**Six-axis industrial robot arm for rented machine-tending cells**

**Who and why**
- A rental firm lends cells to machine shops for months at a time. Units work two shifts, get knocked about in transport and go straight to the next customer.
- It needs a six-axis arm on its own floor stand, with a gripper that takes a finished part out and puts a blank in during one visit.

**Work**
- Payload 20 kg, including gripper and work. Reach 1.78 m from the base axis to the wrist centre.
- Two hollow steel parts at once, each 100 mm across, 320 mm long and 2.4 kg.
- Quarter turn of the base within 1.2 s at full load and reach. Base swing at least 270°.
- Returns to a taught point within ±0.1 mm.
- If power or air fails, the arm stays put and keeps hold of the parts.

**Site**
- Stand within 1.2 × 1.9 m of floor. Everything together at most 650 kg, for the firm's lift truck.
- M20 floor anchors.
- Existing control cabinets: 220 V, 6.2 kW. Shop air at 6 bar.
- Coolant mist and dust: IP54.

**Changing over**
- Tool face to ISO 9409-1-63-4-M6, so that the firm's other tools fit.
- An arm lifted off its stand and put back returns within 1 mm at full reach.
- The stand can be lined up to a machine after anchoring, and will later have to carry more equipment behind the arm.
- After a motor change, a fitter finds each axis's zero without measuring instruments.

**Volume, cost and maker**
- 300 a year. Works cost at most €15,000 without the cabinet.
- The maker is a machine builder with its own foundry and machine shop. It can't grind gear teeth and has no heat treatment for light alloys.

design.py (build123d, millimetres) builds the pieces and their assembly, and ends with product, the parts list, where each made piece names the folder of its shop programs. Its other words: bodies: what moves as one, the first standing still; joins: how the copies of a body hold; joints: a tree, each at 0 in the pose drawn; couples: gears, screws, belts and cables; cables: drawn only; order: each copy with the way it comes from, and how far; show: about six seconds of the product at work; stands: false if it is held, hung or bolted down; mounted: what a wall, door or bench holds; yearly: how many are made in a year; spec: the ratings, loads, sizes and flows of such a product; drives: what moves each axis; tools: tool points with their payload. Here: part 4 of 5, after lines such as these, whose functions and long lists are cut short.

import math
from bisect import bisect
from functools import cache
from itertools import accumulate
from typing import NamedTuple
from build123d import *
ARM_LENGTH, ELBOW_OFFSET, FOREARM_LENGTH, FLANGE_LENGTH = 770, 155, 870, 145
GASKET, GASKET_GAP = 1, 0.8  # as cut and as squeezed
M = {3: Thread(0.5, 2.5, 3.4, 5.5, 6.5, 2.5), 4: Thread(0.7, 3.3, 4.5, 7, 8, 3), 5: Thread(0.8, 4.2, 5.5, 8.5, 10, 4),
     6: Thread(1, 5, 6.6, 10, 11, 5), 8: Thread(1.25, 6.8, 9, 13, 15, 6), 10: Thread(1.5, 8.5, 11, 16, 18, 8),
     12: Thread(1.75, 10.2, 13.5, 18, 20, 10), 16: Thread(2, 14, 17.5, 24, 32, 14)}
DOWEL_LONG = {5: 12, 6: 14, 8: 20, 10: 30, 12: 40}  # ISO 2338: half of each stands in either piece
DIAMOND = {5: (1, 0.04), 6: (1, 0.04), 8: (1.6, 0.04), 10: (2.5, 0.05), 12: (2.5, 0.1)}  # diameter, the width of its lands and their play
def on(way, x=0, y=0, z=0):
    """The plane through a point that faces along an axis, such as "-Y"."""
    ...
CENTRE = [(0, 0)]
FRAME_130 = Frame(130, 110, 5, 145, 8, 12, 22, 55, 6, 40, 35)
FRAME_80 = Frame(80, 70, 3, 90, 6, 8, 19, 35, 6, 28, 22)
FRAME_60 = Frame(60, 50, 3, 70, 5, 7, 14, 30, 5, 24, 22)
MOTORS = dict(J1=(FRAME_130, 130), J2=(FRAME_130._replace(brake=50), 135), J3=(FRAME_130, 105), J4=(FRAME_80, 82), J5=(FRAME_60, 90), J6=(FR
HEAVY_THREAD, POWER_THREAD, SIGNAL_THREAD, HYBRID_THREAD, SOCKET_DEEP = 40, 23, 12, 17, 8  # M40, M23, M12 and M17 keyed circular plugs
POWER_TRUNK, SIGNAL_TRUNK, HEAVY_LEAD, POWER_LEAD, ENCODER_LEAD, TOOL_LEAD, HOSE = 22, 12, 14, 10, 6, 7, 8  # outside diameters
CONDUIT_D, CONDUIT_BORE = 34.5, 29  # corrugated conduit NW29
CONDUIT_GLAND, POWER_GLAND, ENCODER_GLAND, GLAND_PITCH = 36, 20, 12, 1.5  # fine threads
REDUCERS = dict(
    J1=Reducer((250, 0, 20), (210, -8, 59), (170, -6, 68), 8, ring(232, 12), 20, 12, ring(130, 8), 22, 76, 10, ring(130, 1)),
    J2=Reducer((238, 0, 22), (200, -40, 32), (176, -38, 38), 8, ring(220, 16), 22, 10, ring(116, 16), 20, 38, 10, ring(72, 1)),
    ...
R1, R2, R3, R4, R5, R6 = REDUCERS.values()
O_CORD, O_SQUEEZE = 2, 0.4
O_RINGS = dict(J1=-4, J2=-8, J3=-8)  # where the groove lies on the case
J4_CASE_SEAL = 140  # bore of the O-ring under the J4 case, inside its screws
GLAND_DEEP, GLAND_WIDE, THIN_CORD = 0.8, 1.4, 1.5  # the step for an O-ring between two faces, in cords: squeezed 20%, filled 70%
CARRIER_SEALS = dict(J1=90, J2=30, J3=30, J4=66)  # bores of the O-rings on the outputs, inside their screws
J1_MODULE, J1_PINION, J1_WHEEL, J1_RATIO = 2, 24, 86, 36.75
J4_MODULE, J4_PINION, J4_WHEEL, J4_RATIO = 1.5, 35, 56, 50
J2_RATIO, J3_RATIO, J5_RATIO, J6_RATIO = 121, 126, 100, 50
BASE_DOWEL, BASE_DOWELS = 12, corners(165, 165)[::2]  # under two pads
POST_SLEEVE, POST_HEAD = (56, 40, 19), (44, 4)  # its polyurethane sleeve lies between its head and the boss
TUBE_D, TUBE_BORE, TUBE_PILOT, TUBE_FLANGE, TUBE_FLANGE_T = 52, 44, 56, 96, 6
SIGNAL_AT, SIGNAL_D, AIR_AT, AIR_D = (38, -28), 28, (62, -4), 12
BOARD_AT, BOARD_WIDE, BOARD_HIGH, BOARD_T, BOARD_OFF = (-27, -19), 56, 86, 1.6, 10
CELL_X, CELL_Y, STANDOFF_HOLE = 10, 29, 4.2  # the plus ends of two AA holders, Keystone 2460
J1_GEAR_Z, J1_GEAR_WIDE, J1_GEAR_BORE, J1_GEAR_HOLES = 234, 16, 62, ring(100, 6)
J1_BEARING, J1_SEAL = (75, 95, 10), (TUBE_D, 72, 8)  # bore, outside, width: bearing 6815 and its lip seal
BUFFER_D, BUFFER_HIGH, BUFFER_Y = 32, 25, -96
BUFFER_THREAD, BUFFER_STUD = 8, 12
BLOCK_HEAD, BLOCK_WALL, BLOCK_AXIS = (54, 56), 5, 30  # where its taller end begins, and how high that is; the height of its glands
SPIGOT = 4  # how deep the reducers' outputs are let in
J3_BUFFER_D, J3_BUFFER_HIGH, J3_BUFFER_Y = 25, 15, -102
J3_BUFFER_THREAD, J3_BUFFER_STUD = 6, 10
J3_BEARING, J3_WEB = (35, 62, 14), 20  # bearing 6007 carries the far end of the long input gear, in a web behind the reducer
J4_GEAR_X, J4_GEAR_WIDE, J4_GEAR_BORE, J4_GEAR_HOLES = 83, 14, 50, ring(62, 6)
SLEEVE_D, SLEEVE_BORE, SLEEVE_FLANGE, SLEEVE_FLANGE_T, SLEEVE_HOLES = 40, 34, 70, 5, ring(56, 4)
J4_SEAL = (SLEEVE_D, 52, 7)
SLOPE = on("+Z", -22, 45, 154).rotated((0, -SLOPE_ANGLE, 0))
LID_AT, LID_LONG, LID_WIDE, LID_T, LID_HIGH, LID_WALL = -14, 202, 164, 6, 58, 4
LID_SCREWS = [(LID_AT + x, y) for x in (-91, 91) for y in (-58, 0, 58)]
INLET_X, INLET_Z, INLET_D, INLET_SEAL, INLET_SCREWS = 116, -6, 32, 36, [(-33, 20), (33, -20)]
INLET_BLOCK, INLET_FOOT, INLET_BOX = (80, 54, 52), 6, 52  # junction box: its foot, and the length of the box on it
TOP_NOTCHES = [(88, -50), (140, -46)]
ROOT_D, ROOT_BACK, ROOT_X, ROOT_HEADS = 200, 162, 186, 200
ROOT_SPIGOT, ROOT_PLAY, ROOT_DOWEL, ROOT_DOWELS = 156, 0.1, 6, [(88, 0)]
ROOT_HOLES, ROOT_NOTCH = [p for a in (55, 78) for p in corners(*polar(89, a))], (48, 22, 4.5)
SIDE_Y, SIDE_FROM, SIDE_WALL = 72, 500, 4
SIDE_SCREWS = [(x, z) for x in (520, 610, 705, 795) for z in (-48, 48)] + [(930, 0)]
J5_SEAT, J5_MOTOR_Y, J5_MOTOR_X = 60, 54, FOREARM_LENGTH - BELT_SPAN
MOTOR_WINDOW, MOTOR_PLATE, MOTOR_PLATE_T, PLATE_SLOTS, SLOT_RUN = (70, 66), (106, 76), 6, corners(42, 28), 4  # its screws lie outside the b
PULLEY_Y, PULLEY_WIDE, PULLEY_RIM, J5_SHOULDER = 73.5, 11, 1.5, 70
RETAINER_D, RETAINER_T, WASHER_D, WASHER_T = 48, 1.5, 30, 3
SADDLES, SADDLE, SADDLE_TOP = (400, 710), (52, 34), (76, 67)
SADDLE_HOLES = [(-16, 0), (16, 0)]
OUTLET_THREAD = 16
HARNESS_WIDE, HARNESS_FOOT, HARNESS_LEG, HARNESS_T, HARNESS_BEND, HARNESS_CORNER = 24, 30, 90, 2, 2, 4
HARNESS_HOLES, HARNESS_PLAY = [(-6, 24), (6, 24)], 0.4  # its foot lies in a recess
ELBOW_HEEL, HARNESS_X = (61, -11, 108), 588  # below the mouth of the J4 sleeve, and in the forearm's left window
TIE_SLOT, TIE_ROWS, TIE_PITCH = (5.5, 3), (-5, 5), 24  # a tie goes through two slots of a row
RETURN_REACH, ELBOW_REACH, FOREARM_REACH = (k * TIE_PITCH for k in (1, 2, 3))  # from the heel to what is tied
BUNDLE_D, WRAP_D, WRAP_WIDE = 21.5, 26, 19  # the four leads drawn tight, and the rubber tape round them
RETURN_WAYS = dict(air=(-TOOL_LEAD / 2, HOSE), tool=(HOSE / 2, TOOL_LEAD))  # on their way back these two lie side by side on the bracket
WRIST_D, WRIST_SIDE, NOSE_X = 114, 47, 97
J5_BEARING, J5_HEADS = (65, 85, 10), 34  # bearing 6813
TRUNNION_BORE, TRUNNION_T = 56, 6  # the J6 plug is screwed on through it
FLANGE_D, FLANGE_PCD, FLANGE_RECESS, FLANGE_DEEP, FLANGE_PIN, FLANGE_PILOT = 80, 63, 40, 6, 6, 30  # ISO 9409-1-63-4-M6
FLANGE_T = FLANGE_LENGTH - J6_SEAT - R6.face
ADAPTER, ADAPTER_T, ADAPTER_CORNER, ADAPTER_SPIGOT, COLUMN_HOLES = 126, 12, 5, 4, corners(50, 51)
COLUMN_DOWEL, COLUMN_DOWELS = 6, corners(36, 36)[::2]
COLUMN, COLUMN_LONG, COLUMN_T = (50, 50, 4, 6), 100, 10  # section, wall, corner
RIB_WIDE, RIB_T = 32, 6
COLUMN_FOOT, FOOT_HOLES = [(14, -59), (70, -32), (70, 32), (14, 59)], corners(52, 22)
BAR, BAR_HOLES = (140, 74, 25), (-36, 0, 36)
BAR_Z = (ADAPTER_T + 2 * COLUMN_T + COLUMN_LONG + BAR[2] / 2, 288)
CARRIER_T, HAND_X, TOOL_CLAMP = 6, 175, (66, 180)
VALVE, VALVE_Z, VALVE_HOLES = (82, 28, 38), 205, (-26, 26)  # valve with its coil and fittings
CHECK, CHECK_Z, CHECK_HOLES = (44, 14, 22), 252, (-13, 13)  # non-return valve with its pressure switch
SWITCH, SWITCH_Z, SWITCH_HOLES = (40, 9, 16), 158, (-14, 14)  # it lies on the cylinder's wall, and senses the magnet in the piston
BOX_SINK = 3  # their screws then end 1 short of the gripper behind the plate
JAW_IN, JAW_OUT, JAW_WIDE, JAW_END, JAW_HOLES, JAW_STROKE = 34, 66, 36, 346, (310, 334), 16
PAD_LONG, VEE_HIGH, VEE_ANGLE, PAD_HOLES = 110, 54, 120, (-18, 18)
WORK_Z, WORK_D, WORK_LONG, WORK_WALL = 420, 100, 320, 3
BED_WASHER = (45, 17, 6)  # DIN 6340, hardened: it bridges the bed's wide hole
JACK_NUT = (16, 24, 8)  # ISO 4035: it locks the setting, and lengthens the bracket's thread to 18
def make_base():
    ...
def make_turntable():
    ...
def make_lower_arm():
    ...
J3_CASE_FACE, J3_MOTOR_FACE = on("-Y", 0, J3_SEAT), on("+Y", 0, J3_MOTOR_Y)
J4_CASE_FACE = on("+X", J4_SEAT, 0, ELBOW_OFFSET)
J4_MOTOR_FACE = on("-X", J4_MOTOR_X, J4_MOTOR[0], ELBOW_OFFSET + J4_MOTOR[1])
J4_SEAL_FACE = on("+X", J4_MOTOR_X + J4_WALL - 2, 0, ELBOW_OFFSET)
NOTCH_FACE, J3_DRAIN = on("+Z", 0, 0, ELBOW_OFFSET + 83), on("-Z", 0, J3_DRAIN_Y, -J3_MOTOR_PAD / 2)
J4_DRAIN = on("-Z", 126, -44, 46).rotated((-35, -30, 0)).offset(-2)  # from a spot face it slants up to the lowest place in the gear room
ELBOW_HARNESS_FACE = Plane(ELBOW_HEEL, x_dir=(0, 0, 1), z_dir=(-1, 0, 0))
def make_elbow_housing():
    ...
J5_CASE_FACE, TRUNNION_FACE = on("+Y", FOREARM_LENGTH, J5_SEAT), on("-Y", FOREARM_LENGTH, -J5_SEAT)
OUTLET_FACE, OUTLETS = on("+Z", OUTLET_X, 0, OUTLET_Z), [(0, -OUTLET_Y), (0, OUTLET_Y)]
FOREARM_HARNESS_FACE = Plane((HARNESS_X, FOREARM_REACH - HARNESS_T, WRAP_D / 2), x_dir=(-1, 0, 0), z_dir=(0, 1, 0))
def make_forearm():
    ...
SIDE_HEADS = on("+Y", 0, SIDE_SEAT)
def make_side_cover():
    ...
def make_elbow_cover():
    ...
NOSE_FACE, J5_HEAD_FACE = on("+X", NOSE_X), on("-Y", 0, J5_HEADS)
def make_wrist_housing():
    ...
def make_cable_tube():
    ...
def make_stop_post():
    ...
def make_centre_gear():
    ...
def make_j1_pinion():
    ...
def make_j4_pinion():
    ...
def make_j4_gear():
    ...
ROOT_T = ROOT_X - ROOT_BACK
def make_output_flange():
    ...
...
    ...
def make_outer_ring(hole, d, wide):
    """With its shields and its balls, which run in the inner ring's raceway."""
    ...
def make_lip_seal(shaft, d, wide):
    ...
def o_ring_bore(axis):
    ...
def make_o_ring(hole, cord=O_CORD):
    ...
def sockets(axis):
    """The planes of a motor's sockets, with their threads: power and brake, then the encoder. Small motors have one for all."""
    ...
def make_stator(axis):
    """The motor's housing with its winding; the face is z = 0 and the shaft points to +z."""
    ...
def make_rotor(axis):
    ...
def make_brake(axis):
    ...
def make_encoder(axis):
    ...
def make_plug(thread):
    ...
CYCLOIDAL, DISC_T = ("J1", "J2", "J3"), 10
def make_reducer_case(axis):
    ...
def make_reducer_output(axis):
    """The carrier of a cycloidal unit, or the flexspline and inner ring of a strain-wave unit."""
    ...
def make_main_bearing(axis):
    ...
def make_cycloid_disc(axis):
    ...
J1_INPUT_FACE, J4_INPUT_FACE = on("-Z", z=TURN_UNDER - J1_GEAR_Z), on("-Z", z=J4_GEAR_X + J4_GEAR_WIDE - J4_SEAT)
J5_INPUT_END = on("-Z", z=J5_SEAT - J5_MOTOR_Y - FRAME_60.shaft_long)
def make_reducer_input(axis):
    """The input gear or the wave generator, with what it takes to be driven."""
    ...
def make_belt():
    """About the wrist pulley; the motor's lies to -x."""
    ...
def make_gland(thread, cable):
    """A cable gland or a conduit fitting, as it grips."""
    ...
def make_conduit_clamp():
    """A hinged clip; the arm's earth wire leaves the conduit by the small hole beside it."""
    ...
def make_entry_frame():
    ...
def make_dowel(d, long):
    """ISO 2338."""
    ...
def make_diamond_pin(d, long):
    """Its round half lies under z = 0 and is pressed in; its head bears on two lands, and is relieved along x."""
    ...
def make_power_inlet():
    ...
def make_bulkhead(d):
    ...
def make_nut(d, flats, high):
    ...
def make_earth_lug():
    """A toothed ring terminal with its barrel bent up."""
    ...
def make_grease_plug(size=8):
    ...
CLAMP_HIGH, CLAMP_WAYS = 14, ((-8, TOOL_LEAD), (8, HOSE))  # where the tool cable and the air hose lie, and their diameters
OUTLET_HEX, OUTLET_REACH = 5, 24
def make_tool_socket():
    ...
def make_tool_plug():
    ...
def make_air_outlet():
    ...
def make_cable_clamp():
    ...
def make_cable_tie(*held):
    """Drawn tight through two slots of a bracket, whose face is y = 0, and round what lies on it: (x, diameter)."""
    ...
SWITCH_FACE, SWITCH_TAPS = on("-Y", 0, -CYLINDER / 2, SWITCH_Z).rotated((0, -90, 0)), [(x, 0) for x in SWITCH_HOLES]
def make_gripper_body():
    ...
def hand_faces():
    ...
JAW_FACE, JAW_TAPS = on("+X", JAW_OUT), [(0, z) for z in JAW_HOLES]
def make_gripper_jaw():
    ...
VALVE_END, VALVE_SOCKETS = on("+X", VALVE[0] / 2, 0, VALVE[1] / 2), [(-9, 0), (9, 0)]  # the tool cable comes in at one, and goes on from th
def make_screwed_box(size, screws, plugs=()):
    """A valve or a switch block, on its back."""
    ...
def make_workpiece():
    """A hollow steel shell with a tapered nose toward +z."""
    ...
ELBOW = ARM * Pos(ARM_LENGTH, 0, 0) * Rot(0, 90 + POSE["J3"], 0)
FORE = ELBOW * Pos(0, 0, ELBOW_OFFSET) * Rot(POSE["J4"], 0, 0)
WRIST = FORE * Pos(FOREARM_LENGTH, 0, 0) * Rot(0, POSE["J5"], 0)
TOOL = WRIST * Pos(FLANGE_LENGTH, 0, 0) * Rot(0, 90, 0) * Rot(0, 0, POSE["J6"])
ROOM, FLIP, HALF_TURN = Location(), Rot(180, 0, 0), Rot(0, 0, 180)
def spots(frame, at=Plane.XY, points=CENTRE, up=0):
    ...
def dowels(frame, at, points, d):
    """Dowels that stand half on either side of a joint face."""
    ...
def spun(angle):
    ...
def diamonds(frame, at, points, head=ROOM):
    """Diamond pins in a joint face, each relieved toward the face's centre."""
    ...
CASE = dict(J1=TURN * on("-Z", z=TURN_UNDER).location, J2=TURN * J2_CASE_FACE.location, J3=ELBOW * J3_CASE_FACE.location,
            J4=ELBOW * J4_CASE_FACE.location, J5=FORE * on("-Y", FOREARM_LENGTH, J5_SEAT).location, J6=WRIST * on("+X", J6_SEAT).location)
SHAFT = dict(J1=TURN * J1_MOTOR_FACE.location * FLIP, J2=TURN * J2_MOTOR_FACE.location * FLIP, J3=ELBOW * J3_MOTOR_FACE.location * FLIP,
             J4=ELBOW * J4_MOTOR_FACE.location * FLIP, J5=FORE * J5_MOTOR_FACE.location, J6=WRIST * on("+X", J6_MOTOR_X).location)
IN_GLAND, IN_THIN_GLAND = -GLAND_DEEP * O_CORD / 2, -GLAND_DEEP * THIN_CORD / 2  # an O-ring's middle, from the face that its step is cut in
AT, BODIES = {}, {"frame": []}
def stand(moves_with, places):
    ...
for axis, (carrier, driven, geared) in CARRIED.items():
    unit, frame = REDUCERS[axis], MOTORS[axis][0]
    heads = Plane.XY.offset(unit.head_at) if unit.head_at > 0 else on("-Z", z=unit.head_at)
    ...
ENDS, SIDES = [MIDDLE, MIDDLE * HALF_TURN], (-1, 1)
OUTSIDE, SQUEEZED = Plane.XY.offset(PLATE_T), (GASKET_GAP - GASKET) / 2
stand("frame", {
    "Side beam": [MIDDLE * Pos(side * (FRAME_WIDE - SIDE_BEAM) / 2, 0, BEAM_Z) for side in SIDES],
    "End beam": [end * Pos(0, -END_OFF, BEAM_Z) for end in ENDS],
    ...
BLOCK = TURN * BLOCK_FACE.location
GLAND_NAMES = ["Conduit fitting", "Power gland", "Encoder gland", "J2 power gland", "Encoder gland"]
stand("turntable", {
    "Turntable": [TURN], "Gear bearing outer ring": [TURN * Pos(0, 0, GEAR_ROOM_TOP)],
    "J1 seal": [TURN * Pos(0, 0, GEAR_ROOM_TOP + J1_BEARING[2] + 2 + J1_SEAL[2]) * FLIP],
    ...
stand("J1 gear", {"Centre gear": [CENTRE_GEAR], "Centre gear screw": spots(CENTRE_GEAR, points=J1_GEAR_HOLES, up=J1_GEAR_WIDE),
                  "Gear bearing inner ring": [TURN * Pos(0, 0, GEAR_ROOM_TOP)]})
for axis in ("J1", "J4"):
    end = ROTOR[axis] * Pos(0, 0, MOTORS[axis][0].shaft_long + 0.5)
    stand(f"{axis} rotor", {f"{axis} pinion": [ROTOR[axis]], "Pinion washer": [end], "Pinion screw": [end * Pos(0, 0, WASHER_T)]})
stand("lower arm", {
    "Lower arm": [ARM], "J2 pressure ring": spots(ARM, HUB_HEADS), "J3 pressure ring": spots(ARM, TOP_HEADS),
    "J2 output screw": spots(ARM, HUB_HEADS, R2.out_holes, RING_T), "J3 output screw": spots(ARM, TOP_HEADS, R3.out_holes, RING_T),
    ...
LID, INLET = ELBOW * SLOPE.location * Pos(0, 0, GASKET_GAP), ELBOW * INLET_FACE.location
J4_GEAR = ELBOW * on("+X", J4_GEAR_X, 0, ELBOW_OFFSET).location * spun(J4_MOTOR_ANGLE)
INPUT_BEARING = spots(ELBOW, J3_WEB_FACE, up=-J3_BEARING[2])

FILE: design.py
stand("elbow", {
    "Elbow housing": [ELBOW], "J4 seal": spots(ELBOW, J4_SEAL_FACE, up=-J4_SEAL[2]),
    "Elbow gasket": spots(ELBOW, SLOPE, up=SQUEEZED), "Elbow cover": [LID], "Elbow cover screw": spots(LID, points=LID_SCREWS, up=LID_T),
    "Elbow junction": [INLET], "Elbow junction screw": spots(INLET, points=INLET_SCREWS, up=INLET_FOOT), "Junction O-ring": spots(INLET, up=IN_GLAND),
    "Input bearing outer ring": INPUT_BEARING, "J4 O-ring": spots(ELBOW, J4_CASE_FACE, up=IN_GLAND),
    "Motor O-ring": spots(ELBOW, J3_MOTOR_FACE, up=IN_GLAND), "J4 motor O-ring": spots(ELBOW, J4_MOTOR_FACE, up=IN_THIN_GLAND),
    "Grease plug": spots(ELBOW, NOTCH_FACE, TOP_NOTCHES[:1]) + spots(ELBOW, J3_DRAIN) + spots(ELBOW, J4_DRAIN)})
stand("J3 rotor", {"Input bearing inner ring": INPUT_BEARING})
for moves_with, box, planes in (("turntable", BLOCK, SHOULDER_PORTS), ("elbow", INLET, ELBOW_PORTS)):
    for name, port in zip(GLAND_NAMES, planes):
        stand(moves_with, {name: spots(box, port)})
stand("J4 gear", {"J4 gear": [J4_GEAR], "J4 gear screw": spots(J4_GEAR, on("-Z"), J4_GEAR_HOLES)})

ROOT, CHEEKS = FORE * on("+X", ROOT_BACK).location, [FORE, FORE * FLIP]
SLEEVE, TRUNNION = ROOT * Pos(0, 0, ROOT_T - SPIGOT), FORE * TRUNNION_FACE.location
SUPPORT_BEARING = FORE * on("+Y", FOREARM_LENGTH, 1 - WRIST_SIDE).location
CLAMPS = [FORE * Pos(x, 0, top) for x, top in zip(SADDLES, SADDLE_TOP)]
PULLEYS = {"J5 rotor": FORE * on("+Y", J5_MOTOR_X, PULLEY_Y).location, "J5 pulley": FORE * on("+Y", FOREARM_LENGTH, PULLEY_Y).location}
stand("forearm", {
    "Output flange": [ROOT], "J4 output screw": spots(SLEEVE, points=R4.out_holes),
    "J4 carrier O-ring": [ROOT * Pos(0, 0, SPIGOT - IN_GLAND)], "Cable sleeve O-ring": [SLEEVE * Pos(0, 0, IN_GLAND)],
    "Cable sleeve": [SLEEVE], "Cable sleeve screw": spots(SLEEVE, points=SLEEVE_HOLES, up=SLEEVE_FLANGE_T),
    "Forearm": [FORE], "Root screw": spots(FORE, on("+X", ROOT_HEADS), ROOT_HOLES), "Root dowel": diamonds(FORE, on("+X", ROOT_X), ROOT_DOWELS),
    "Motor plate": [SHAFT["J5"]], "Motor plate screw": spots(SHAFT["J5"], points=PLATE_SLOTS, up=MOTOR_PLATE_T),
    "Belt": [PULLEYS["J5 pulley"] * Pos(0, 0, 1)],
    "Trunnion": [TRUNNION], "Trunnion screw": spots(TRUNNION, points=R5.case_holes, up=TRUNNION_T), "Support bearing inner ring": [SUPPORT_BEARING],
    "Side gasket": [cheek * on("+Y", 0, SIDE_Y + SQUEEZED).location for cheek in CHEEKS],
    "Side cover": [cheek * Pos(0, GASKET_GAP, 0) for cheek in CHEEKS],
    "Side cover screw": [at for cheek in CHEEKS for at in spots(cheek, SIDE_HEADS, SIDE_SCREWS, GASKET_GAP)],
    "Tool socket": spots(FORE, OUTLET_FACE, OUTLETS[:1]), "Tool plug": spots(FORE, OUTLET_FACE, OUTLETS[:1]), "Air outlet": spots(FORE, OUTLET_FACE, OUTLETS[1:]),
    "Cable clamp": CLAMPS, "Cable clamp screw": [at for clamp in CLAMPS for at in spots(clamp, points=SADDLE_HOLES, up=CLAMP_HIGH)]})
for name, (moves_with, at) in zip(("Motor pulley", "Wrist pulley"), PULLEYS.items()):
    stand(moves_with, {name: [at], "Pulley retainer": [at * Pos(0, 0, PULLEY_WIDE)], "Pulley screw": [at * Pos(0, 0, PULLEY_WIDE + RETAINER_T)]})

ELBOW_BRACKET, FOREARM_BRACKET = ELBOW * ELBOW_HARNESS_FACE.location, FORE * FOREARM_HARNESS_FACE.location * Pos(0, 0, HARNESS_T) * Rot(0, 180, 0)
WRAPS = {"elbow": ELBOW_BRACKET * Pos(0, HARNESS_T + WRAP_D / 2, ELBOW_REACH), "forearm": FORE * Pos(HARNESS_X, 0, 0)}  # x runs along the leads
INNER_SIDE, OUTER_SIDE = Pos(0, HARNESS_T, 0) * Rot(0, -90, 0), HALF_TURN * Rot(0, -90, 0)  # of a bracket's leg: x away from the heel, y off the face
RETURN = FOREARM_BRACKET * INNER_SIDE * Pos(RETURN_REACH, 0, 0)
for moves_with, bracket_at, seat, tied in (("elbow", ELBOW_BRACKET, ELBOW_BRACKET, INNER_SIDE * Pos(ELBOW_REACH, 0, 0)),
                                           ("forearm", FOREARM_BRACKET, FORE * FOREARM_HARNESS_FACE.location, OUTER_SIDE * Pos(FOREARM_REACH, 0, 0))):
    stand(moves_with, {"Harness bracket": [bracket_at], "Harness bracket screw": spots(seat, points=HARNESS_HOLES, up=HARNESS_T),
                       "Harness wrap": spots(WRAPS[moves_with], on("+X", -WRAP_WIDE / 2)), "Harness tie": [bracket_at * tied * Pos(0, 0, row) for row in TIE_ROWS]})
stand("forearm", {"Return tie": [RETURN * Pos(0, 0, row) for row in TIE_ROWS]})

stand("wrist", {"Wrist housing": [WRIST], "J5 output screw": spots(WRIST, J5_HEAD_FACE, R5.out_holes),
                "Support bearing outer ring": [SUPPORT_BEARING], "J6 motor flange": spots(WRIST, NOSE_FACE),
                "J6 motor O-ring": spots(SHAFT["J6"], up=-IN_THIN_GLAND), "J6 O-ring": spots(CASE["J6"], up=IN_THIN_GLAND)})

FLANGE = TOOL * Pos(0, 0, -FLANGE_T)
CARRIERS = [TOOL * turned * on("-Y", 0, -BAR[1] / 2).location for turned in (ROOM, HALF_TURN)]
HANDS = [TOOL * Pos(side * HAND_X, 0, 0) for side in SIDES]
VALVES = [CARRIERS[0] * Pos(side * HAND_X, VALVE_Z, CARRIER_T) * spun(90 + 90 * side) for side in SIDES]
VALVE_PLUGS = spots(VALVES[0], VALVE_END, VALVE_SOCKETS) + spots(VALVES[1], VALVE_END, VALVE_SOCKETS[1:])
TOOL_CLAMP_AT = CARRIERS[0] * Pos(*TOOL_CLAMP, CARRIER_T) * spun(-90)
COLUMN_END = ADAPTER_T + COLUMN_T + COLUMN_LONG
stand("tool", {
    "Tool flange": [FLANGE], "J6 output screw": spots(FLANGE, points=R6.out_holes, up=FLANGE_HEADS), "Dowel": diamonds(TOOL, Plane.XY, [(FLANGE_PCD / 2, 0)]),
    "Tool flange O-ring": spots(FLANGE, up=IN_THIN_GLAND),
    "Adapter": [TOOL], "Adapter screw": spots(TOOL, points=FLANGE_HOLES, up=ADAPTER_HEADS),
    "Column dowel": dowels(TOOL, Plane.XY.offset(ADAPTER_T), COLUMN_DOWELS[:1], COLUMN_DOWEL), "Column diamond pin": diamonds(TOOL, Plane.XY.offset(ADAPTER_T), COLUMN_DOWELS[1:]),
    "Column rib": [TOOL * spun(90 * k) * on("-Y", (COLUMN[0] + RIB_WIDE) / 2, RIB_T / 2, COLUMN_END - COLUMN_LONG / 2).location for k in range(4)],
    "Column head": [TOOL * Pos(0, 0, ADAPTER_T)], "Column": [TOOL * Pos(0, 0, COLUMN_END - COLUMN_LONG / 2)], "Column foot": [TOOL * Pos(0, 0, COLUMN_END)],
    "Column screw": spots(TOOL, points=COLUMN_HOLES, up=ADAPTER_T + COLUMN_T),
    "Carrier bar": [TOOL * Pos(0, 0, z) for z in BAR_Z], "Carrier bar screw": spots(TOOL, points=FOOT_HOLES, up=BAR_Z[0] + BAR[2] / 2),
    "Carrier plate": CARRIERS, "Carrier screw": [at for c in CARRIERS for at in spots(c, points=BAR_SCREWS + HAND_SCREWS, up=CARRIER_T)],
    "Gripper body": HANDS,
    "Valve": VALVES, "Valve plug": VALVE_PLUGS,
    "Valve screw": spots(CARRIERS[0], points=VALVE_SCREWS, up=CARRIER_T + VALVE[1] - BOX_SINK),
    "Check valve": spots(CARRIERS[0], points=[(side * HAND_X, CHECK_Z) for side in SIDES], up=CARRIER_T),
    "Check valve screw": spots(CARRIERS[0], points=CHECK_SCREWS, up=CARRIER_T + CHECK[1] - BOX_SINK),
    "Jaw switch": [hand * SWITCH_FACE.location for hand in HANDS], "Switch screw": [at for hand in HANDS for at in spots(hand, SWITCH_FACE, SWITCH_TAPS, SWITCH[1] - BOX_SINK)],
    "Tool clamp": [TOOL_CLAMP_AT], "Tool clamp screw": spots(TOOL_CLAMP_AT, points=SADDLE_HOLES, up=CLAMP_HIGH),
    "Workpiece": [hand * on("-Y", z=WORK_Z).location for hand in HANDS]})
JAWS = {f"jaw {2 * k + j + 1}": hand * turned for k, hand in enumerate(HANDS) for j, turned in enumerate((ROOM, HALF_TURN))}
for name, jaw in JAWS.items():
    finger = jaw * Plane((JAW_OUT, 0, 0), x_dir=(0, 0, 1), z_dir=(1, 0, 0)).location
    stand(name, {"Gripper jaw": [jaw], "Finger": [finger], "Vee pad": [jaw * on("-Y", z=WORK_Z).location],
                 "Finger screw": spots(finger, points=[(z, 0) for z in JAW_HOLES], up=JAW_HEADS),
                 "Pad screw": spots(finger, points=[(WORK_Z + z, 0) for z in PAD_HOLES], up=PAD_HEADS)})


def placed(name, piece):
    return [at * piece for at in AT[name]]


# Thread and length. All go in with medium thread locker, which also seals the holes that break into a grease room or the connector box.
# Those of the reducers are class 12.9. At 38 and 24 kN a screw, the J2 and J3 carriers slip at 5300 and 2500 N m, before their dowels take any load.
SCREWS = {
    "Bracket screw": (8, 20), "Earth screw": (6, 10), "Jack screw": (16, 35), "Bed screw": (16, 50), "Anchor screw": (16, 50), "Cable tube screw": (5, 16), "Connector plate screw": (5, 12),
    "Power inlet screw": (4, 8), "Board screw": (3, 6), "J1 case screw": (8, 35), "J1 output screw": (12, 45), "J1 motor screw": (8, 25),
    "Centre gear screw": (5, 25), "Shoulder junction screw": (5, 20), "J2 case screw": (8, 35), "J2 output screw": (10, 40), "J2 motor screw": (8, 25),
    "J3 case screw": (8, 30), "J3 output screw": (8, 35), "J3 motor screw": (8, 25), "J4 case screw": (6, 30), "J4 output screw": (8, 25), "J4 motor screw": (6, 16),
    "J4 gear screw": (4, 20), "Elbow cover screw": (5, 14), "Elbow junction screw": (5, 16), "Cable sleeve screw": (4, 12), "Root screw": (8, 30),
    "J5 case screw": (4, 16), "J5 motor screw": (5, 12), "Motor plate screw": (5, 14), "Trunnion screw": (4, 14),
    "Side cover screw": (4, 12), "Cable clamp screw": (4, 20), "J2 input screw": (6, 16), "J3 input screw": (6, 16), "J6 input screw": (5, 16),
    "J6 case screw": (4, 35), "J6 output screw": (4, 16), "J6 motor screw": (5, 14), "Adapter screw": (6, 16), "Column screw": (8, 20), "Carrier bar screw": (8, 35),
    "Carrier screw": (6, 16), "Valve screw": (4, 30), "Switch screw": (4, 10), "Finger screw": (6, 20), "Pad screw": (5, 16),
    "Check valve screw": (4, 16), "Tool clamp screw": (4, 20), "Entry frame screw": (5, 25), "Harness bracket screw": (4, 8)}
BUTTON_SCREWS = {
    "Pinion screw": (6, 16), "Pulley screw": (5, 12), "J5 output screw": (6, 14), "Conduit clamp screw": (6, 20)}
DOWELS = {name: (d, DOWEL_LONG[d]) for name, d in (("Base dowel", BASE_DOWEL), ("Column dowel", COLUMN_DOWEL))}
DIAMOND_PINS = {"Base diamond pin": BASE_DOWEL, "Column diamond pin": COLUMN_DOWEL, "Root dowel": ROOT_DOWEL} | {f"{axis} dowel": unit.dowel for axis, unit in REDUCERS.items()}
DIAMOND_PINS = {name: (d, DOWEL_LONG[d]) for name, d in DIAMOND_PINS.items()} | {"Dowel": (FLANGE_PIN, 20)}

if __name__ == "__main__":
    assembly = Compound(children=[
        *placed("Side beam", make_side_beam()),  # Side beam

        *placed("End beam", make_end_beam()),  # End beam
        *placed("Beam cap", make_beam_cap()),  # Beam cap
        *placed("Foot", make_foot()),  # Foot
        *placed("Anchor plate", make_anchor_plate()),  # Anchor plate
        *placed("Lifting eye", make_lifting_eye()),  # Lifting eye
        *placed("Riser", make_riser()),  # Riser
        *placed("Side bracket", make_side_bracket()),  # Side bracket
        *placed("End bracket", make_end_bracket()),  # End bracket
        *placed("Bed plate", make_bed_plate()),  # Bed plate
        *placed("Base", make_base()),  # Base
        *placed("Cable tube", make_cable_tube()),  # Cable tube
        *placed("Connector gasket", make_connector_gasket()),  # Connector gasket
        *placed("Connector plate", make_connector_plate()),  # Connector plate
        *placed("Battery board", make_battery_board()),  # Battery board
        *placed("Turntable", make_turntable()),  # Turntable
        *placed("Centre gear", make_centre_gear()),  # Centre gear
        *placed("J1 pinion", make_j1_pinion()),  # J1 pinion
        *placed("Pinion washer", make_pinion_washer()),  # Pinion washer
        *placed("Lower arm", make_lower_arm()),  # Lower arm
        *placed("Elbow housing", make_elbow_housing()),  # Elbow housing
        *placed("Elbow gasket", make_elbow_gasket()),  # Elbow gasket
        *placed("Elbow cover", make_elbow_cover()),  # Elbow cover
        *placed("J4 pinion", make_j4_pinion()),  # J4 pinion
        *placed("J4 gear", make_j4_gear()),  # J4 gear
        *placed("Output flange", make_output_flange()),  # Output flange
        *placed("Cable sleeve", make_cable_sleeve()),  # Cable sleeve
        *placed("Forearm", make_forearm()),  # Forearm
        *placed("Side gasket", make_side_gasket()),  # Side gasket
        *placed("Side cover", make_side_cover()),  # Side cover
        *placed("Motor plate", make_motor_plate()),  # Motor plate
        *placed("Motor pulley", make_motor_pulley()),  # Motor pulley
        *placed("Wrist pulley", make_wrist_pulley()),  # Wrist pulley
        *placed("Pulley retainer", make_pulley_retainer()),  # Pulley retainer
        *placed("Trunnion", make_trunnion()),  # Trunnion
        *placed("Wrist housing", make_wrist_housing()),  # Wrist housing
        *placed("J6 motor flange", make_j6_motor_flange()),  # J6 motor flange
        *placed("Tool flange", make_tool_flange()),  # Tool flange
        *placed("Adapter", make_adapter()),  # Adapter
        *placed("Column head", make_column_head()),  # Column head
        *placed("Column", make_column()),  # Column
        *placed("Column foot", make_column_foot()),  # Column foot
        *placed("Carrier bar", make_carrier_bar()),  # Carrier bar
        *placed("Carrier plate", make_carrier_plate()),  # Carrier plate
        *placed("Finger", make_finger()),  # Finger
        *placed("Vee pad", make_vee_pad()),  # Vee pad
        *placed("Tube collar", make_tube_collar()),  # Tube collar
        *placed("Gusset", make_gusset()),  # Gusset
        *placed("Stop post", make_stop_post()),  # Stop post
        *placed("J2 pressure ring", make_j2_pressure_ring()),  # J2 pressure ring
        *placed("J3 pressure ring", make_j3_pressure_ring()),  # J3 pressure ring
        *placed("Shoulder junction", make_shoulder_junction()),  # Shoulder junction
        *placed("Elbow junction", make_elbow_junction()),  # Elbow junction
        *placed("Column rib", make_column_rib()),  # Column rib
        *placed("Harness bracket", make_harness_bracket()),  # Harness bracket
        *placed("J1 stator", make_stator("J1")),  # J1 stator
        *placed("J1 rotor", make_rotor("J1")),  # J1 rotor
        *placed("J1 brake", make_brake("J1")),  # J1 brake
        *placed("J1 encoder", make_encoder("J1")),  # J1 encoder
        *placed("J1 reducer case", make_reducer_case("J1")),  # J1 reducer case
        *placed("J1 reducer output", make_reducer_output("J1")),  # J1 reducer output
        *placed("J1 reducer input", make_reducer_input("J1")),  # J1 reducer input
        *placed("J1 main bearing", make_main_bearing("J1")),  # J1 main bearing
        *placed("J1 cycloid disc", make_cycloid_disc("J1")),  # J1 cycloid disc
        *placed("J1 O-ring", make_o_ring(o_ring_bore("J1"))),  # J1 O-ring
        *placed("J2 stator", make_stator("J2")),  # J2 stator
        *placed("J2 rotor", make_rotor("J2")),  # J2 rotor
        *placed("J2 brake", make_brake("J2")),  # J2 brake
        *placed("J2 encoder", make_encoder("J2")),  # J2 encoder
        *placed("J2 reducer case", make_reducer_case("J2")),  # J2 reducer case
        *placed("J2 reducer output", make_reducer_output("J2")),  # J2 reducer output
        *placed("J2 reducer input", make_reducer_input("J2")),  # J2 reducer input
        *placed("J2 main bearing", make_main_bearing("J2")),  # J2 main bearing
        *placed("J2 cycloid disc", make_cycloid_disc("J2")),  # J2 cycloid disc
        *placed("J2 O-ring", make_o_ring(o_ring_bore("J2"))),  # J2 O-ring
        *placed("J3 stator", make_stator("J3")),  # J3 stator
        *placed("J3 rotor", make_rotor("J3")),  # J3 rotor
        *placed("J3 brake", make_brake("J3")),  # J3 brake
        *placed("J3 encoder", make_encoder("J3")),  # J3 encoder
        *placed("J3 reducer case", make_reducer_case("J3")),  # J3 reducer case
        *placed("J3 reducer output", make_reducer_output("J3")),  # J3 reducer output
        *placed("J3 reducer input", make_reducer_input("J3")),  # J3 reducer input
        *placed("J3 main bearing", make_main_bearing("J3")),  # J3 main bearing
        *placed("J3 cycloid disc", make_cycloid_disc("J3")),  # J3 cycloid disc
        *placed("J3 O-ring", make_o_ring(o_ring_bore("J3"))),  # J3 O-ring
        *placed("J4 stator", make_stator("J4")),  # J4 stator
        *placed("J4 rotor", make_rotor("J4")),  # J4 rotor
        *placed("J4 brake", make_brake("J4")),  # J4 brake
        *placed("J4 encoder", make_encoder("J4")),  # J4 encoder
        *placed("J4 reducer case", make_reducer_case("J4")),  # J4 reducer case
        *placed("J4 reducer output", make_reducer_output("J4")),  # J4 reducer output
        *placed("J4 reducer input", make_reducer_input("J4")),  # J4 reducer input
        *placed("J4 main bearing", make_main_bearing("J4")),  # J4 main bearing
        *placed("J4 O-ring", make_o_ring(J4_CASE_SEAL)),  # J4 O-ring
        *placed("J5 stator", make_stator("J5")),  # J5 stator
        *placed("J5 rotor", make_rotor("J5")),  # J5 rotor
        *placed("J5 brake", make_brake("J5")),  # J5 brake
        *placed("J5 encoder", make_encoder("J5")),  # J5 encoder
        *placed("J5 reducer case", make_reducer_case("J5")),  # J5 reducer case
        *placed("J5 reducer output", make_reducer_output("J5")),  # J5 reducer output
        *placed("J5 reducer input", make_reducer_input("J5")),  # J5 reducer input
        *placed("J5 main bearing", make_main_bearing("J5")),  # J5 main bearing
        *placed("J6 stator", make_stator("J6")),  # J6 stator
        *placed("J6 rotor", make_rotor("J6")),  # J6 rotor
        *placed("J6 brake", make_brake("J6")),  # J6 brake
        *placed("J6 encoder", make_encoder("J6")),  # J6 encoder
        *placed("J6 reducer case", make_reducer_case("J6")),  # J6 reducer case
        *placed("J6 reducer output", make_reducer_output("J6")),  # J6 reducer output
        *placed("J6 reducer input", make_reducer_input("J6")),  # J6 reducer input
        *placed("J6 main bearing", make_main_bearing("J6")),  # J6 main bearing
        *placed("J6 O-ring", make_o_ring(R6.body[0], THIN_CORD)),  # J6 O-ring
        *placed("Input bearing inner ring", make_inner_ring(*J3_BEARING)),  # Input bearing inner ring
        *placed("Input bearing outer ring", make_outer_ring(*J3_BEARING)),  # Input bearing outer ring
        *placed("Gear bearing inner ring", make_inner_ring(*J1_BEARING)),  # Gear bearing inner ring
        *placed("Gear bearing outer ring", make_outer_ring(*J1_BEARING)),  # Gear bearing outer ring
        *placed("Support bearing inner ring", make_inner_ring(*J5_BEARING)),  # Support bearing inner ring
        *placed("Support bearing outer ring", make_outer_ring(*J5_BEARING)),  # Support bearing outer ring
        *placed("J1 seal", make_lip_seal(*J1_SEAL)),  # J1 seal
        *placed("J4 seal", make_lip_seal(*J4_SEAL)),  # J4 seal
        *placed("Belt", make_belt()),  # Belt
        *placed("Stop sleeve", make_ring(*POST_SLEEVE)),  # Stop sleeve
        *placed("Buffer", make_stepped((BUFFER_THREAD, -BUFFER_STUD, 0), (BUFFER_D, 0, BUFFER_HIGH))),  # Buffer
        *placed("J3 buffer", make_stepped((J3_BUFFER_THREAD, -J3_BUFFER_STUD, 0), (J3_BUFFER_D, 0, J3_BUFFER_HIGH))),  # J3 buffer
        *placed("Grease plug", make_grease_plug()),  # Grease plug
        *placed("Drain plug", make_grease_plug(12)),  # Drain plug
        *placed("J2 power plug", make_plug(HEAVY_THREAD)),  # J2 power plug
        *placed("Power plug", make_plug(POWER_THREAD)),  # Power plug
        *placed("Signal plug", make_plug(SIGNAL_THREAD)),  # Signal plug
        *placed("Hybrid plug", make_plug(HYBRID_THREAD)),  # Hybrid plug
        *placed("Motor O-ring", make_o_ring(FRAME_130.pilot)),  # Motor O-ring
        *placed("J4 motor O-ring", make_o_ring(FRAME_80.pilot, THIN_CORD)),  # J4 motor O-ring
        *placed("J1 carrier O-ring", make_o_ring(CARRIER_SEALS["J1"])),  # J1 carrier O-ring
        *placed("Carrier O-ring", make_o_ring(CARRIER_SEALS["J2"])),  # Carrier O-ring
        *placed("J4 carrier O-ring", make_o_ring(CARRIER_SEALS["J4"])),  # J4 carrier O-ring
        *placed("Cable tube O-ring", make_o_ring(TUBE_PILOT)),  # Cable tube O-ring
        *placed("Cable sleeve O-ring", make_o_ring(SLEEVE_D + 2)),  # Cable sleeve O-ring
        *placed("J6 motor O-ring", make_o_ring(FRAME_60.pilot, THIN_CORD)),  # J6 motor O-ring
        *placed("Tool flange O-ring", make_o_ring(FLANGE_PILOT, THIN_CORD)),  # Tool flange O-ring
        *placed("Junction O-ring", make_o_ring(INLET_SEAL)),  # Junction O-ring
        *placed("Jack nut", make_nut(*JACK_NUT)),  # Jack nut
        *placed("Earth lug", make_earth_lug()),  # Earth lug
        *placed("Earth screw", make_screw(*SCREWS["Earth screw"])),  # Earth screw
        *placed("Power inlet", make_power_inlet()),  # Power inlet
        *placed("Signal inlet", make_bulkhead(SIGNAL_D)),  # Signal inlet
        *placed("Signal inlet nut", make_nut(SIGNAL_D, SIGNAL_D + 5, 4)),  # Signal inlet nut
        *placed("Air inlet", make_bulkhead(AIR_D)),  # Air inlet
        *placed("Air inlet nut", make_nut(AIR_D, AIR_D + 5, 4)),  # Air inlet nut
        *placed("Stand-off", make_ring(STANDOFF_HOLE, 3, BOARD_OFF)),  # Stand-off
        *placed("Conduit fitting", make_gland(CONDUIT_GLAND, CONDUIT_D)),  # Conduit fitting
        *placed("Power gland", make_gland(POWER_GLAND, POWER_LEAD)),  # Power gland
        *placed("J2 power gland", make_gland(POWER_GLAND, HEAVY_LEAD)),  # J2 power gland
        *placed("Encoder gland", make_gland(ENCODER_GLAND, ENCODER_LEAD)),  # Encoder gland
        *placed("Conduit clamp", make_conduit_clamp()),  # Conduit clamp
        *placed("Entry frame", make_entry_frame()),  # Entry frame
        *placed("Tool socket", make_tool_socket()),  # Tool socket
        *placed("Tool plug", make_tool_plug()),  # Tool plug
        *placed("Air outlet", make_air_outlet()),  # Air outlet
        *placed("Cable clamp", make_cable_clamp()),  # Cable clamp
        *placed("Tool clamp", make_cable_clamp()),  # Tool clamp
        *placed("Harness wrap", make_ring(WRAP_D, BUNDLE_D, WRAP_WIDE)),  # Harness wrap
        *placed("Harness tie", make_cable_tie((0, WRAP_D))),  # Harness tie
        *placed("Return tie", make_cable_tie(*RETURN_WAYS.values())),  # Return tie
        *placed("Gripper body", make_gripper_body()),  # Gripper body
        *placed("Gripper jaw", make_gripper_jaw()),  # Gripper jaw
        *placed("Valve", make_screwed_box(VALVE, VALVE_HOLES, VALVE_SOCKETS)),  # Valve
        *placed("Valve plug", make_plug(SIGNAL_THREAD)),  # Valve plug
        *placed("Check valve", make_screwed_box(CHECK, CHECK_HOLES)),  # Check valve
        *placed("Jaw switch", make_screwed_box(SWITCH, SWITCH_HOLES)),  # Jaw switch
        *placed("Workpiece", make_workpiece()),  # Workpiece
        *placed("Dowel", make_diamond_pin(*DIAMOND_PINS["Dowel"])),  # Dowel
        *placed("Base dowel", make_dowel(*DOWELS["Base dowel"])),  # Base dowel
        *placed("Base diamond pin", make_diamond_pin(*DIAMOND_PINS["Base diamond pin"])),  # Base diamond pin
        *placed("Root dowel", make_diamond_pin(*DIAMOND_PINS["Root dowel"])),  # Root dowel
        *placed("Column dowel", make_dowel(*DOWELS["Column dowel"])),  # Column dowel
        *placed("Column diamond pin", make_diamond_pin(*DIAMOND_PINS["Column diamond pin"])),  # Column diamond pin
        *placed("J1 dowel", make_diamond_pin(*DIAMOND_PINS["J1 dowel"])),  # J1 dowel
        *placed("J2 dowel", make_diamond_pin(*DIAMOND_PINS["J2 dowel"])),  # J2 dowel
        *placed("J3 dowel", make_diamond_pin(*DIAMOND_PINS["J3 dowel"])),  # J3 dowel
        *placed("J4 dowel", make_diamond_pin(*DIAMOND_PINS["J4 dowel"])),  # J4 dowel
        *placed("J5 dowel", make_diamond_pin(*DIAMOND_PINS["J5 dowel"])),  # J5 dowel
        *placed("J6 dowel", make_diamond_pin(*DIAMOND_PINS["J6 dowel"])),  # J6 dowel
        *placed("Bed washer", make_ring(*BED_WASHER)),  # Bed washer
        *placed("Anchor washer", make_ring(30, 17, 3)),  # Anchor washer
        *placed("Bracket screw", make_screw(*SCREWS["Bracket screw"])),  # Bracket screw
        *placed("Jack screw", make_screw(*SCREWS["Jack screw"])),  # Jack screw
        *placed("Bed screw", make_screw(*SCREWS["Bed screw"])),  # Bed screw
        *placed("Anchor screw", make_screw(*SCREWS["Anchor screw"])),  # Anchor screw
        *placed("Cable tube screw", make_screw(*SCREWS["Cable tube screw"])),  # Cable tube screw
        *placed("Connector plate screw", make_screw(*SCREWS["Connector plate screw"])),  # Connector plate screw
        *placed("Power inlet screw", make_screw(*SCREWS["Power inlet screw"])),  # Power inlet screw
        *placed("Board screw", make_screw(*SCREWS["Board screw"])),  # Board screw
        *placed("J1 case screw", make_screw(*SCREWS["J1 case screw"])),  # J1 case screw
        *placed("J1 output screw", make_screw(*SCREWS["J1 output screw"])),  # J1 output screw
        *placed("J1 motor screw", make_screw(*SCREWS["J1 motor screw"])),  # J1 motor screw
        *placed("Centre gear screw", make_screw(*SCREWS["Centre gear screw"])),  # Centre gear screw
        *placed("Shoulder junction screw", make_screw(*SCREWS["Shoulder junction screw"])),  # Shoulder junction screw
        *placed("J2 case screw", make_screw(*SCREWS["J2 case screw"])),  # J2 case screw
        *placed("J2 output screw", make_screw(*SCREWS["J2 output screw"])),  # J2 output screw
        *placed("J2 motor screw", make_screw(*SCREWS["J2 motor screw"])),  # J2 motor screw
        *placed("J3 case screw", make_screw(*SCREWS["J3 case screw"])),  # J3 case screw
        *placed("J3 output screw", make_screw(*SCREWS["J3 output screw"])),  # J3 output screw
        *placed("J3 motor screw", make_screw(*SCREWS["J3 motor screw"])),  # J3 motor screw
        *placed("J4 case screw", make_screw(*SCREWS["J4 case screw"])),  # J4 case screw
        *placed("J4 output screw", make_screw(*SCREWS["J4 output screw"])),  # J4 output screw
        *placed("J4 motor screw", make_screw(*SCREWS["J4 motor screw"])),  # J4 motor screw
        *placed("J4 gear screw", make_screw(*SCREWS["J4 gear screw"])),  # J4 gear screw
        *placed("Elbow cover screw", make_screw(*SCREWS["Elbow cover screw"])),  # Elbow cover screw
        *placed("Elbow junction screw", make_screw(*SCREWS["Elbow junction screw"])),  # Elbow junction screw
        *placed("Cable sleeve screw", make_screw(*SCREWS["Cable sleeve screw"])),  # Cable sleeve screw
        *placed("Root screw", make_screw(*SCREWS["Root screw"])),  # Root screw
        *placed("J5 case screw", make_screw(*SCREWS["J5 case screw"])),  # J5 case screw
        *placed("J5 output screw", make_button_screw(*BUTTON_SCREWS["J5 output screw"])),  # J5 output screw
        *placed("J5 motor screw", make_screw(*SCREWS["J5 motor screw"])),  # J5 motor screw
        *placed("Motor plate screw", make_screw(*SCREWS["Motor plate screw"])),  # Motor plate screw
        *placed("Trunnion screw", make_screw(*SCREWS["Trunnion screw"])),  # Trunnion screw
        *placed("Side cover screw", make_screw(*SCREWS["Side cover screw"])),  # Side cover screw
        *placed("Cable clamp screw", make_screw(*SCREWS["Cable clamp screw"])),  # Cable clamp screw
        *placed("J2 input screw", make_screw(*SCREWS["J2 input screw"])),  # J2 input screw
        *placed("J3 input screw", make_screw(*SCREWS["J3 input screw"])),  # J3 input screw
        *placed("J6 input screw", make_screw(*SCREWS["J6 input screw"])),  # J6 input screw
        *placed("J6 case screw", make_screw(*SCREWS["J6 case screw"])),  # J6 case screw
        *placed("J6 output screw", make_screw(*SCREWS["J6 output screw"])),  # J6 output screw
        *placed("J6 motor screw", make_screw(*SCREWS["J6 motor screw"])),  # J6 motor screw
        *placed("Adapter screw", make_screw(*SCREWS["Adapter screw"])),  # Adapter screw
        *placed("Column screw", make_screw(*SCREWS["Column screw"])),  # Column screw
        *placed("Carrier bar screw", make_screw(*SCREWS["Carrier bar screw"])),  # Carrier bar screw
        *placed("Carrier screw", make_screw(*SCREWS["Carrier screw"])),  # Carrier screw
        *placed("Valve screw", make_screw(*SCREWS["Valve screw"])),  # Valve screw
        *placed("Switch screw", make_screw(*SCREWS["Switch screw"])),  # Switch screw
        *placed("Finger screw", make_screw(*SCREWS["Finger screw"])),  # Finger screw
        *placed("Pad screw", make_screw(*SCREWS["Pad screw"])),  # Pad screw
        *placed("Check valve screw", make_screw(*SCREWS["Check valve screw"])),  # Check valve screw
        *placed("Tool clamp screw", make_screw(*SCREWS["Tool clamp screw"])),  # Tool clamp screw
        *placed("Entry frame screw", make_screw(*SCREWS["Entry frame screw"])),  # Entry frame screw
        *placed("Harness bracket screw", make_screw(*SCREWS["Harness bracket screw"])),  # Harness bracket screw
        *placed("Conduit clamp screw", make_button_screw(*BUTTON_SCREWS["Conduit clamp screw"])),  # Conduit clamp screw
        *placed("Pinion screw", make_button_screw(*BUTTON_SCREWS["Pinion screw"])),  # Pinion screw
        *placed("Pulley screw", make_button_screw(*BUTTON_SCREWS["Pulley screw"])),  # Pulley screw
    ])


# ================================================================ the product
YELLOW, WHITE, BLACK, STEEL = "#f5b800 paint", "#f1efe6 paint", "black paint", "steel"
IRON, CAST_ALUMINIUM, ALUMINIUM, MILD, GEAR_STEEL, C45 = "ductile iron", "aluminium A356", "aluminium 6061-T6", "mild steel S235", "case-hardening steel 16MnCr5", "steel C45"
# The A356 castings are solution treated and aged to T6 before they are machined.
# The gears are ground in their bores and seats only, and run on their hardened flanks with 0.1 of play in a mesh
MADE = {
    (MILD, WHITE): ["Side beam", "End beam", "Beam cap", "Foot", "Anchor plate", "Lifting eye", "Riser", "Side bracket", "End bracket", "Gusset"],
    (ALUMINIUM, WHITE): ["Column head", "Column", "Column rib", "Column foot"],
    (MILD, "#4a4020 paint"): ["Bed plate"],
    (IRON, YELLOW): ["Base", "Turntable"],
    (CAST_ALUMINIUM, YELLOW): ["Lower arm", "Elbow housing", "Elbow cover", "Forearm", "Side cover", "Wrist housing"],
    (ALUMINIUM, YELLOW): ["Output flange", "Finger"],
    ("aluminium 6063-T6", YELLOW): ["Vee pad"],
    (GEAR_STEEL, STEEL): ["Centre gear", "J1 pinion", "J4 pinion", "J4 gear"],
    (C45, STEEL): ["Cable tube", "Cable sleeve", "Trunnion", "Stop post"],
    (C45, YELLOW): ["J2 pressure ring", "J3 pressure ring"],
    (C45, "nickel"): ["J6 motor flange", "Tool flange"],
    (ALUMINIUM, "aluminium"): ["Motor pulley", "Wrist pulley", "Adapter", "Carrier bar"],
    (ALUMINIUM, "#6b6865 paint"): ["Carrier plate"],
    (MILD, "zinc steel"): ["Motor plate", "Connector plate", "Pinion washer", "Pulley retainer", "Harness bracket"],
    ("rubber NBR", "black rubber"): ["Connector gasket", "Elbow gasket", "Side gasket"],
    ("PA12", "black plastic"): ["Shoulder junction", "Elbow junction"],
    ("FR4", "green"): ["Battery board"],
    ("foam", "black foam"): ["Tube collar"]}
PIECES = {name: dict(folder=name.lower().replace(" ", "_"), material=material, finish=finish) for (material, finish), names in MADE.items() for name in names}
PAINTED = ("J2 case screw", "J2 output screw", "J3 case screw", "J3 output screw", "Root screw", "Conduit clamp screw")  # touched up after assembly
PIECES |= {name: dict(bought=f"ISO4762 M{size}x{long}", finish=YELLOW if name in PAINTED else "blackened steel") for name, (size, long) in SCREWS.items()}
PIECES |= {name: dict(bought=f"ISO7380 M{size}x{long}", finish=YELLOW if name in PAINTED else "blackened steel") for name, (size, long) in BUTTON_SCREWS.items()}
PIECES |= {name: dict(bought=f"ISO2338 {d}x{long}") for name, (d, long) in DOWELS.items()}
PIECES |= {name: dict(bought=f"diamond dowel pin {d} x {long}, hardened and ground, shank p6, head {d - DIAMOND[d][1]:g}", finish=STEEL, material="steel") for name, (d, long) in DIAMOND_PINS.items()}


def threads(at, points, size, deep, male=False, pitch=None):
    return [{"male": male, "d": size, "pitch": pitch or M[size].pitch, "from": at.from_local_coords((x, y, 0)), "to": at.from_local_coords((x, y, -deep))} for x, y in points]


def bought(name, finish, material, grams, tapped=()):
    return dict(bought=name, finish=finish, material=material, grams=grams, threads=list(tapped))


# name, then the grams of stator, rotor, brake and encoder
SERVOS = dict(J1=("2 kW 9.6 N m", 5900, 2100, 1400, 300), J2=("4.5 kW 14.3 N m, 4500 rpm at most,", 7600, 2700, 1800, 300), J3=("1.5 kW 7.2 N m", 4700, 1600, 1400, 300),
              J4=("750 W 2.4 N m", 1900, 650, 600, 150), J5=("600 W 1.9 N m", 1300, 450, 340, 80), J6=("400 W 1.3 N m", 950, 330, 340, 80))
# name, then the grams of case, output, input, one main bearing ring and one disc
UNITS = dict(J1=(f"hollow cycloidal reducer size 100C, {J1_RATIO}:1", 7200, 6900, 1500, 320, 1100), J2=(f"cycloidal reducer size 160N, {J2_RATIO}:1", 6200, 10800, 450, 330, 1150),
             J3=(f"cycloidal reducer size 60N, {J3_RATIO}:1", 2600, 4400, 1400, 245, 650), J4=(f"hollow strain wave reducer size 40, {J4_RATIO}:1", 1750, 2300, 1200, 320, 0),
             J5=(f"flat strain wave reducer size 32, {J5_RATIO}:1, with input bearing and shaft seals, greased for life", 570, 430, 400, 80, 0),
             J6=(f"flat strain wave reducer size 32, {J6_RATIO}:1, with output seal, greased for life", 850, 600, 360, 100, 0))
INPUT_TAPS = dict(J1=threads(J1_INPUT_FACE, J1_GEAR_HOLES, 5, 11), J4=threads(J4_INPUT_FACE, J4_GEAR_HOLES, 4, 11), J5=threads(J5_INPUT_END, CENTRE, 5, 13))
for axis, (rating, *grams) in SERVOS.items():
    frame, unit, (reducer, *masses) = MOTORS[axis][0], REDUCERS[axis], UNITS[axis]
    servo, reducer = f"{axis} AC servo motor 220 V {rating} with 24 V brake, absolute encoder, shaft seal and PTC thermal protector read by the encoder", f"{axis} {reducer}"
    plugs = [threads(at, CENTRE, thread, SOCKET_DEEP + 1, pitch=1) for at, thread in sockets(axis)] + [[]]
    PIECES |= {
        f"{axis} stator": bought(servo, BLACK, "aluminium", grams[0]),
        f"{axis} rotor": bought(servo, STEEL, "steel", grams[1], threads(Plane.XY.offset(frame.shaft_long), CENTRE, frame.end_screw, 16)),
        f"{axis} brake": bought(servo, BLACK, "steel", grams[2], plugs[0]),
        f"{axis} encoder": bought(servo, "black plastic", "PA6", grams[3], plugs[1]),
        f"{axis} reducer case": bought(reducer, YELLOW if axis in ("J2", "J3") else STEEL, "steel", masses[0]),
        f"{axis} reducer output": bought(reducer, STEEL, "steel", masses[1], threads(Plane.XY.offset(unit.face), unit.out_holes, unit.out_screw, unit.out_deep)),
        f"{axis} reducer input": bought(reducer, STEEL, "steel", masses[2], INPUT_TAPS.get(axis, ())),
        f"{axis} main bearing": bought(reducer, "chrome", "steel", masses[3])}
    if axis in CYCLOIDAL:
        PIECES[f"{axis} cycloid disc"] = bought(reducer, "blackened steel", "steel", masses[4])
    if axis in O_RINGS:
        PIECES[f"{axis} O-ring"] = dict(bought=f"ORING {o_ring_bore(axis):g}x{O_CORD}", material="rubber NBR")

GRIPPER = "pneumatic parallel gripper, one 50 mm cylinder, jaws tied by rack and pinion, 6 bar, 500 N, with a spring that keeps 150 N of grip without air"
FACE_SEALS = {"Motor O-ring": (FRAME_130.pilot, O_CORD), "J4 motor O-ring": (FRAME_80.pilot, THIN_CORD), "Cable tube O-ring": (TUBE_PILOT, O_CORD), "Cable sleeve O-ring": (SLEEVE_D + 2, O_CORD),
              "J1 carrier O-ring": (CARRIER_SEALS["J1"], O_CORD), "Carrier O-ring": (CARRIER_SEALS["J2"], O_CORD), "J4 carrier O-ring": (CARRIER_SEALS["J4"], O_CORD),
              "J4 O-ring": (J4_CASE_SEAL, O_CORD), "Junction O-ring": (INLET_SEAL, O_CORD),
              "J6 motor O-ring": (FRAME_60.pilot, THIN_CORD), "J6 O-ring": (R6.body[0], THIN_CORD), "Tool flange O-ring": (FLANGE_PILOT, THIN_CORD)}
PIECES |= {name: dict(bought=f"ORING {hole}x{cord}", material="rubber NBR") for name, (hole, cord) in FACE_SEALS.items()}
FITTINGS = {"Conduit fitting": ("swivel fitting for conduit NW29", CONDUIT_GLAND, 18), "Power gland": ("cable gland for 6 to 12 mm", POWER_GLAND, 10),
            "J2 power gland": ("cable gland for 10 to 14 mm", POWER_GLAND, 8), "Encoder gland": ("cable gland for 3 to 6.5 mm", ENCODER_GLAND, 3)}
PIECES |= {name: bought(f"{kind}, M{thread} x {GLAND_PITCH}, IP66", "black plastic", "PA6", grams, threads(Plane.XY, CENTRE, thread, BLOCK_WALL, True, GLAND_PITCH))
           for name, (kind, thread, grams) in FITTINGS.items()}
for name, planes in (("Shoulder junction", SHOULDER_PORTS), ("Elbow junction", ELBOW_PORTS)):
    PIECES[name]["threads"] = [t for at, thread in zip(planes, PORT_THREADS) for t in threads(at, CENTRE, thread, BLOCK_WALL, pitch=GLAND_PITCH)]
PIECES |= {
    "Bed washer": bought("hardened washer DIN 6340, 17 x 45 x 6", "blackened steel", "steel", 64), "Anchor washer": dict(bought="ISO7089 M16", finish="blackened steel"),
    "Jack nut": dict(bought="ISO4035 M16"), "Earth lug": bought("toothed ring terminal M6 for the 4 mm2 earth wire", "tin", "copper", 3),
    "Stand-off": dict(bought=f"STANDOFF M3x{BOARD_OFF}"),
    "Gear bearing inner ring": bought("ball bearing 6815, 75 x 95 x 10", STEEL, "steel", 55),
    "Gear bearing outer ring": bought("ball bearing 6815, 75 x 95 x 10", STEEL, "steel", 95),
    "Support bearing inner ring": bought("sealed ball bearing 6813-2RS, 65 x 85 x 10", STEEL, "steel", 48),
    "Support bearing outer ring": bought("sealed ball bearing 6813-2RS, 65 x 85 x 10", STEEL, "steel", 82),
    "Input bearing inner ring": bought("ball bearing 6007, 35 x 62 x 14", STEEL, "steel", 50),
    "Input bearing outer ring": bought("ball bearing 6007, 35 x 62 x 14", STEEL, "steel", 105),
    "J1 seal": bought("FKM shaft seal 52 x 72 x 8", "brown rubber", "rubber FKM", 25),
    "J4 seal": bought("FKM shaft seal 40 x 52 x 7", "brown rubber", "rubber FKM", 10),
    "Belt": bought("toothed belt HTD 425-5M-9", "black rubber", "rubber", 16),
    "Stop sleeve": bought("polyurethane bush 40 x 56 x 19, 90 Shore A", "black rubber", "TPU", 28),
    "Buffer": bought("polyurethane stop buffer 32 x 25 on a steel plate, M8 stud", "#7a4410 plastic", "TPU", 40, threads(Plane.XY, CENTRE, BUFFER_THREAD, BUFFER_STUD, male=True)),
    "J3 buffer": bought("polyurethane stop buffer 25 x 15 on a steel plate, 95 Shore A, M6 stud", "#7a4410 plastic", "TPU", 18,
                        threads(Plane.XY, CENTRE, J3_BUFFER_THREAD, J3_BUFFER_STUD, male=True)),
    "Grease plug": bought("hexagon socket sealing plug M8", "blackened steel", "steel", 2.7, threads(Plane.XY, CENTRE, 8, 8, male=True)),
    "Drain plug": bought("hexagon socket sealing plug M12", "blackened steel", "steel", 9, threads(Plane.XY, CENTRE, 12, 12, male=True)),
    "J2 power plug": bought("keyed circular plug M40, 630 V, 4 x 70 A and 4 x 30 A", "nickel", "zinc", 380, threads(Plane.XY, CENTRE, HEAVY_THREAD, SOCKET_DEEP, True, 1)),
    "Power plug": bought("keyed circular plug M23, 630 V, 4 x 30 A and 4 x 7 A", "nickel", "zinc", 110, threads(Plane.XY, CENTRE, POWER_THREAD, SOCKET_DEEP, True, 1)),
    "Signal plug": bought("keyed circular plug M12, 8 poles, 30 V 2 A", "nickel", "zinc", 22, threads(Plane.XY, CENTRE, SIGNAL_THREAD, SOCKET_DEEP, True, 1)),
    "Hybrid plug": bought("keyed circular plug M17, 630 V, 4 x 14 A and 8 signal poles", "nickel", "zinc", 40, threads(Plane.XY, CENTRE, HYBRID_THREAD, SOCKET_DEEP, True, 1)),
    "Power inlet": bought("modular bulkhead connector size 24B with seal and cable grip, 400 V, 9 x 40 A, 9 x 16 A, 12 x 10 A and earth", "grey paint", "aluminium", 340),
    "Signal inlet": bought("keyed circular bulkhead socket M28 with seal and cable grip, 35 poles", "nickel", "brass", 100, threads(Plane.XY, CENTRE, SIGNAL_D, 14, True, 1)),
    "Signal inlet nut": bought("lock nut M28 x 1", "nickel", "brass", 11, threads(Plane.XY.offset(4), CENTRE, SIGNAL_D, 4, pitch=1)),
    "Air inlet": bought("push-in bulkhead union M12 for 8 mm hose", "nickel", "brass", 25, threads(Plane.XY, CENTRE, AIR_D, 14, True, 1)),
    "Air inlet nut": bought("lock nut M12 x 1", "nickel", "brass", 4, threads(Plane.XY.offset(4), CENTRE, AIR_D, 4, pitch=1)),
    "Entry frame": bought("split cable entry frame size 16B with gasket and sealing grommets, IP54", "black plastic", "PA6", 110),
    "Conduit clamp": bought("hinged clamp for conduit NW29 with M6 insert", "black plastic", "PA6", 24, threads(on("-Z"), CENTRE, 6, 8)),
    "Tool socket": bought("keyed panel socket M12, 12 poles, with seal, M16 x 1.5", "nickel", "brass", 20,
                          threads(Plane.XY, CENTRE, OUTLET_THREAD, 10, True, GLAND_PITCH) + threads(Plane.XY.offset(OUTLET_HEX), CENTRE, SIGNAL_THREAD, SOCKET_DEEP + 1, pitch=1)),
    "Tool plug": bought("angled keyed plug M12, 12 poles, 30 V 1.5 A", "black plastic", "PA6", 14, threads(Plane.XY.offset(OUTLET_HEX), CENTRE, SIGNAL_THREAD, SOCKET_DEEP, True, 1)),
    "Valve plug": bought("keyed circular plug M12, 12 poles, 30 V 1.5 A", "nickel", "zinc", 22, threads(Plane.XY, CENTRE, SIGNAL_THREAD, SOCKET_DEEP, True, 1)),
    "Air outlet": bought("push-in swivel elbow bulkhead union for 8 mm hose, with seal, M16 x 1.5", "nickel", "brass", 45, threads(Plane.XY, CENTRE, OUTLET_THREAD, 10, True, GLAND_PITCH)),
    "Cable clamp": bought("twin cable and hose clamp 7 and 8", "white plastic", "PA6", 15),
    "Tool clamp": bought("twin cable and hose clamp 7 and 8, black", "black plastic", "PA6", 15),
    "Harness wrap": bought("self-fusing silicone rubber tape 19 x 0.5, wound round the leads", "black rubber", "silicone", 4),
    "Harness tie": bought("cable tie 4.8 x 200, heat stabilised, 220 N", "black plastic", "PA6", 1),
    "Return tie": bought("cable tie 4.8 x 120, heat stabilised, 220 N", "black plastic", "PA6", 0.7),

    "Gripper body": bought(GRIPPER, "aluminium", "aluminium", 1700, [t for at, points in hand_faces() for t in threads(at, points, 6, 13)] + threads(SWITCH_FACE, SWITCH_TAPS, 4, 5)),
    "Gripper jaw": bought(GRIPPER, "blackened steel", "steel", 380, threads(JAW_FACE, JAW_TAPS, 6, 16)),
    "Valve": bought("5/2 double solenoid valve G1/8 with push-in fittings, silencers and sensor inputs, 24 V 1.5 W", "#b4b8b0 paint", "aluminium", 190,
                    threads(VALVE_END, VALVE_SOCKETS, SIGNAL_THREAD, SOCKET_DEEP + 1, pitch=1)),
    "Check valve": bought("non-return valve with pressure switch 24 V, push-in ports", "#c8c4c0 plastic", "PA6", 30),
    "Jaw switch": bought("two-point magnetic piston position switch 24 V", "#202848 plastic", "PA6", 10),
    "Workpiece": dict(bought("steel shell 100 x 320", STEEL, "steel", 2400), prop=True)}


def point(frame, x=0, y=0, z=0):
    return [round(v, 3) for v in (frame * Pos(x, y, z)).position]


def way(frame, x=0, y=0, z=1):
    return [round(v, 6) for v in ((frame * Pos(x, y, z)).position - frame.position).normalized()]


def copies(*names):
    """Every copy of the pieces named; a name with its number stands for that copy alone."""
    return [copy for name in names for copy in ([f"{name}-{k + 1}" for k in range(len(AT[name]))] if name in AT else [name])]


def place(copy):
    name, _, number = copy.rpartition("-")
    return AT[name][int(number) - 1]
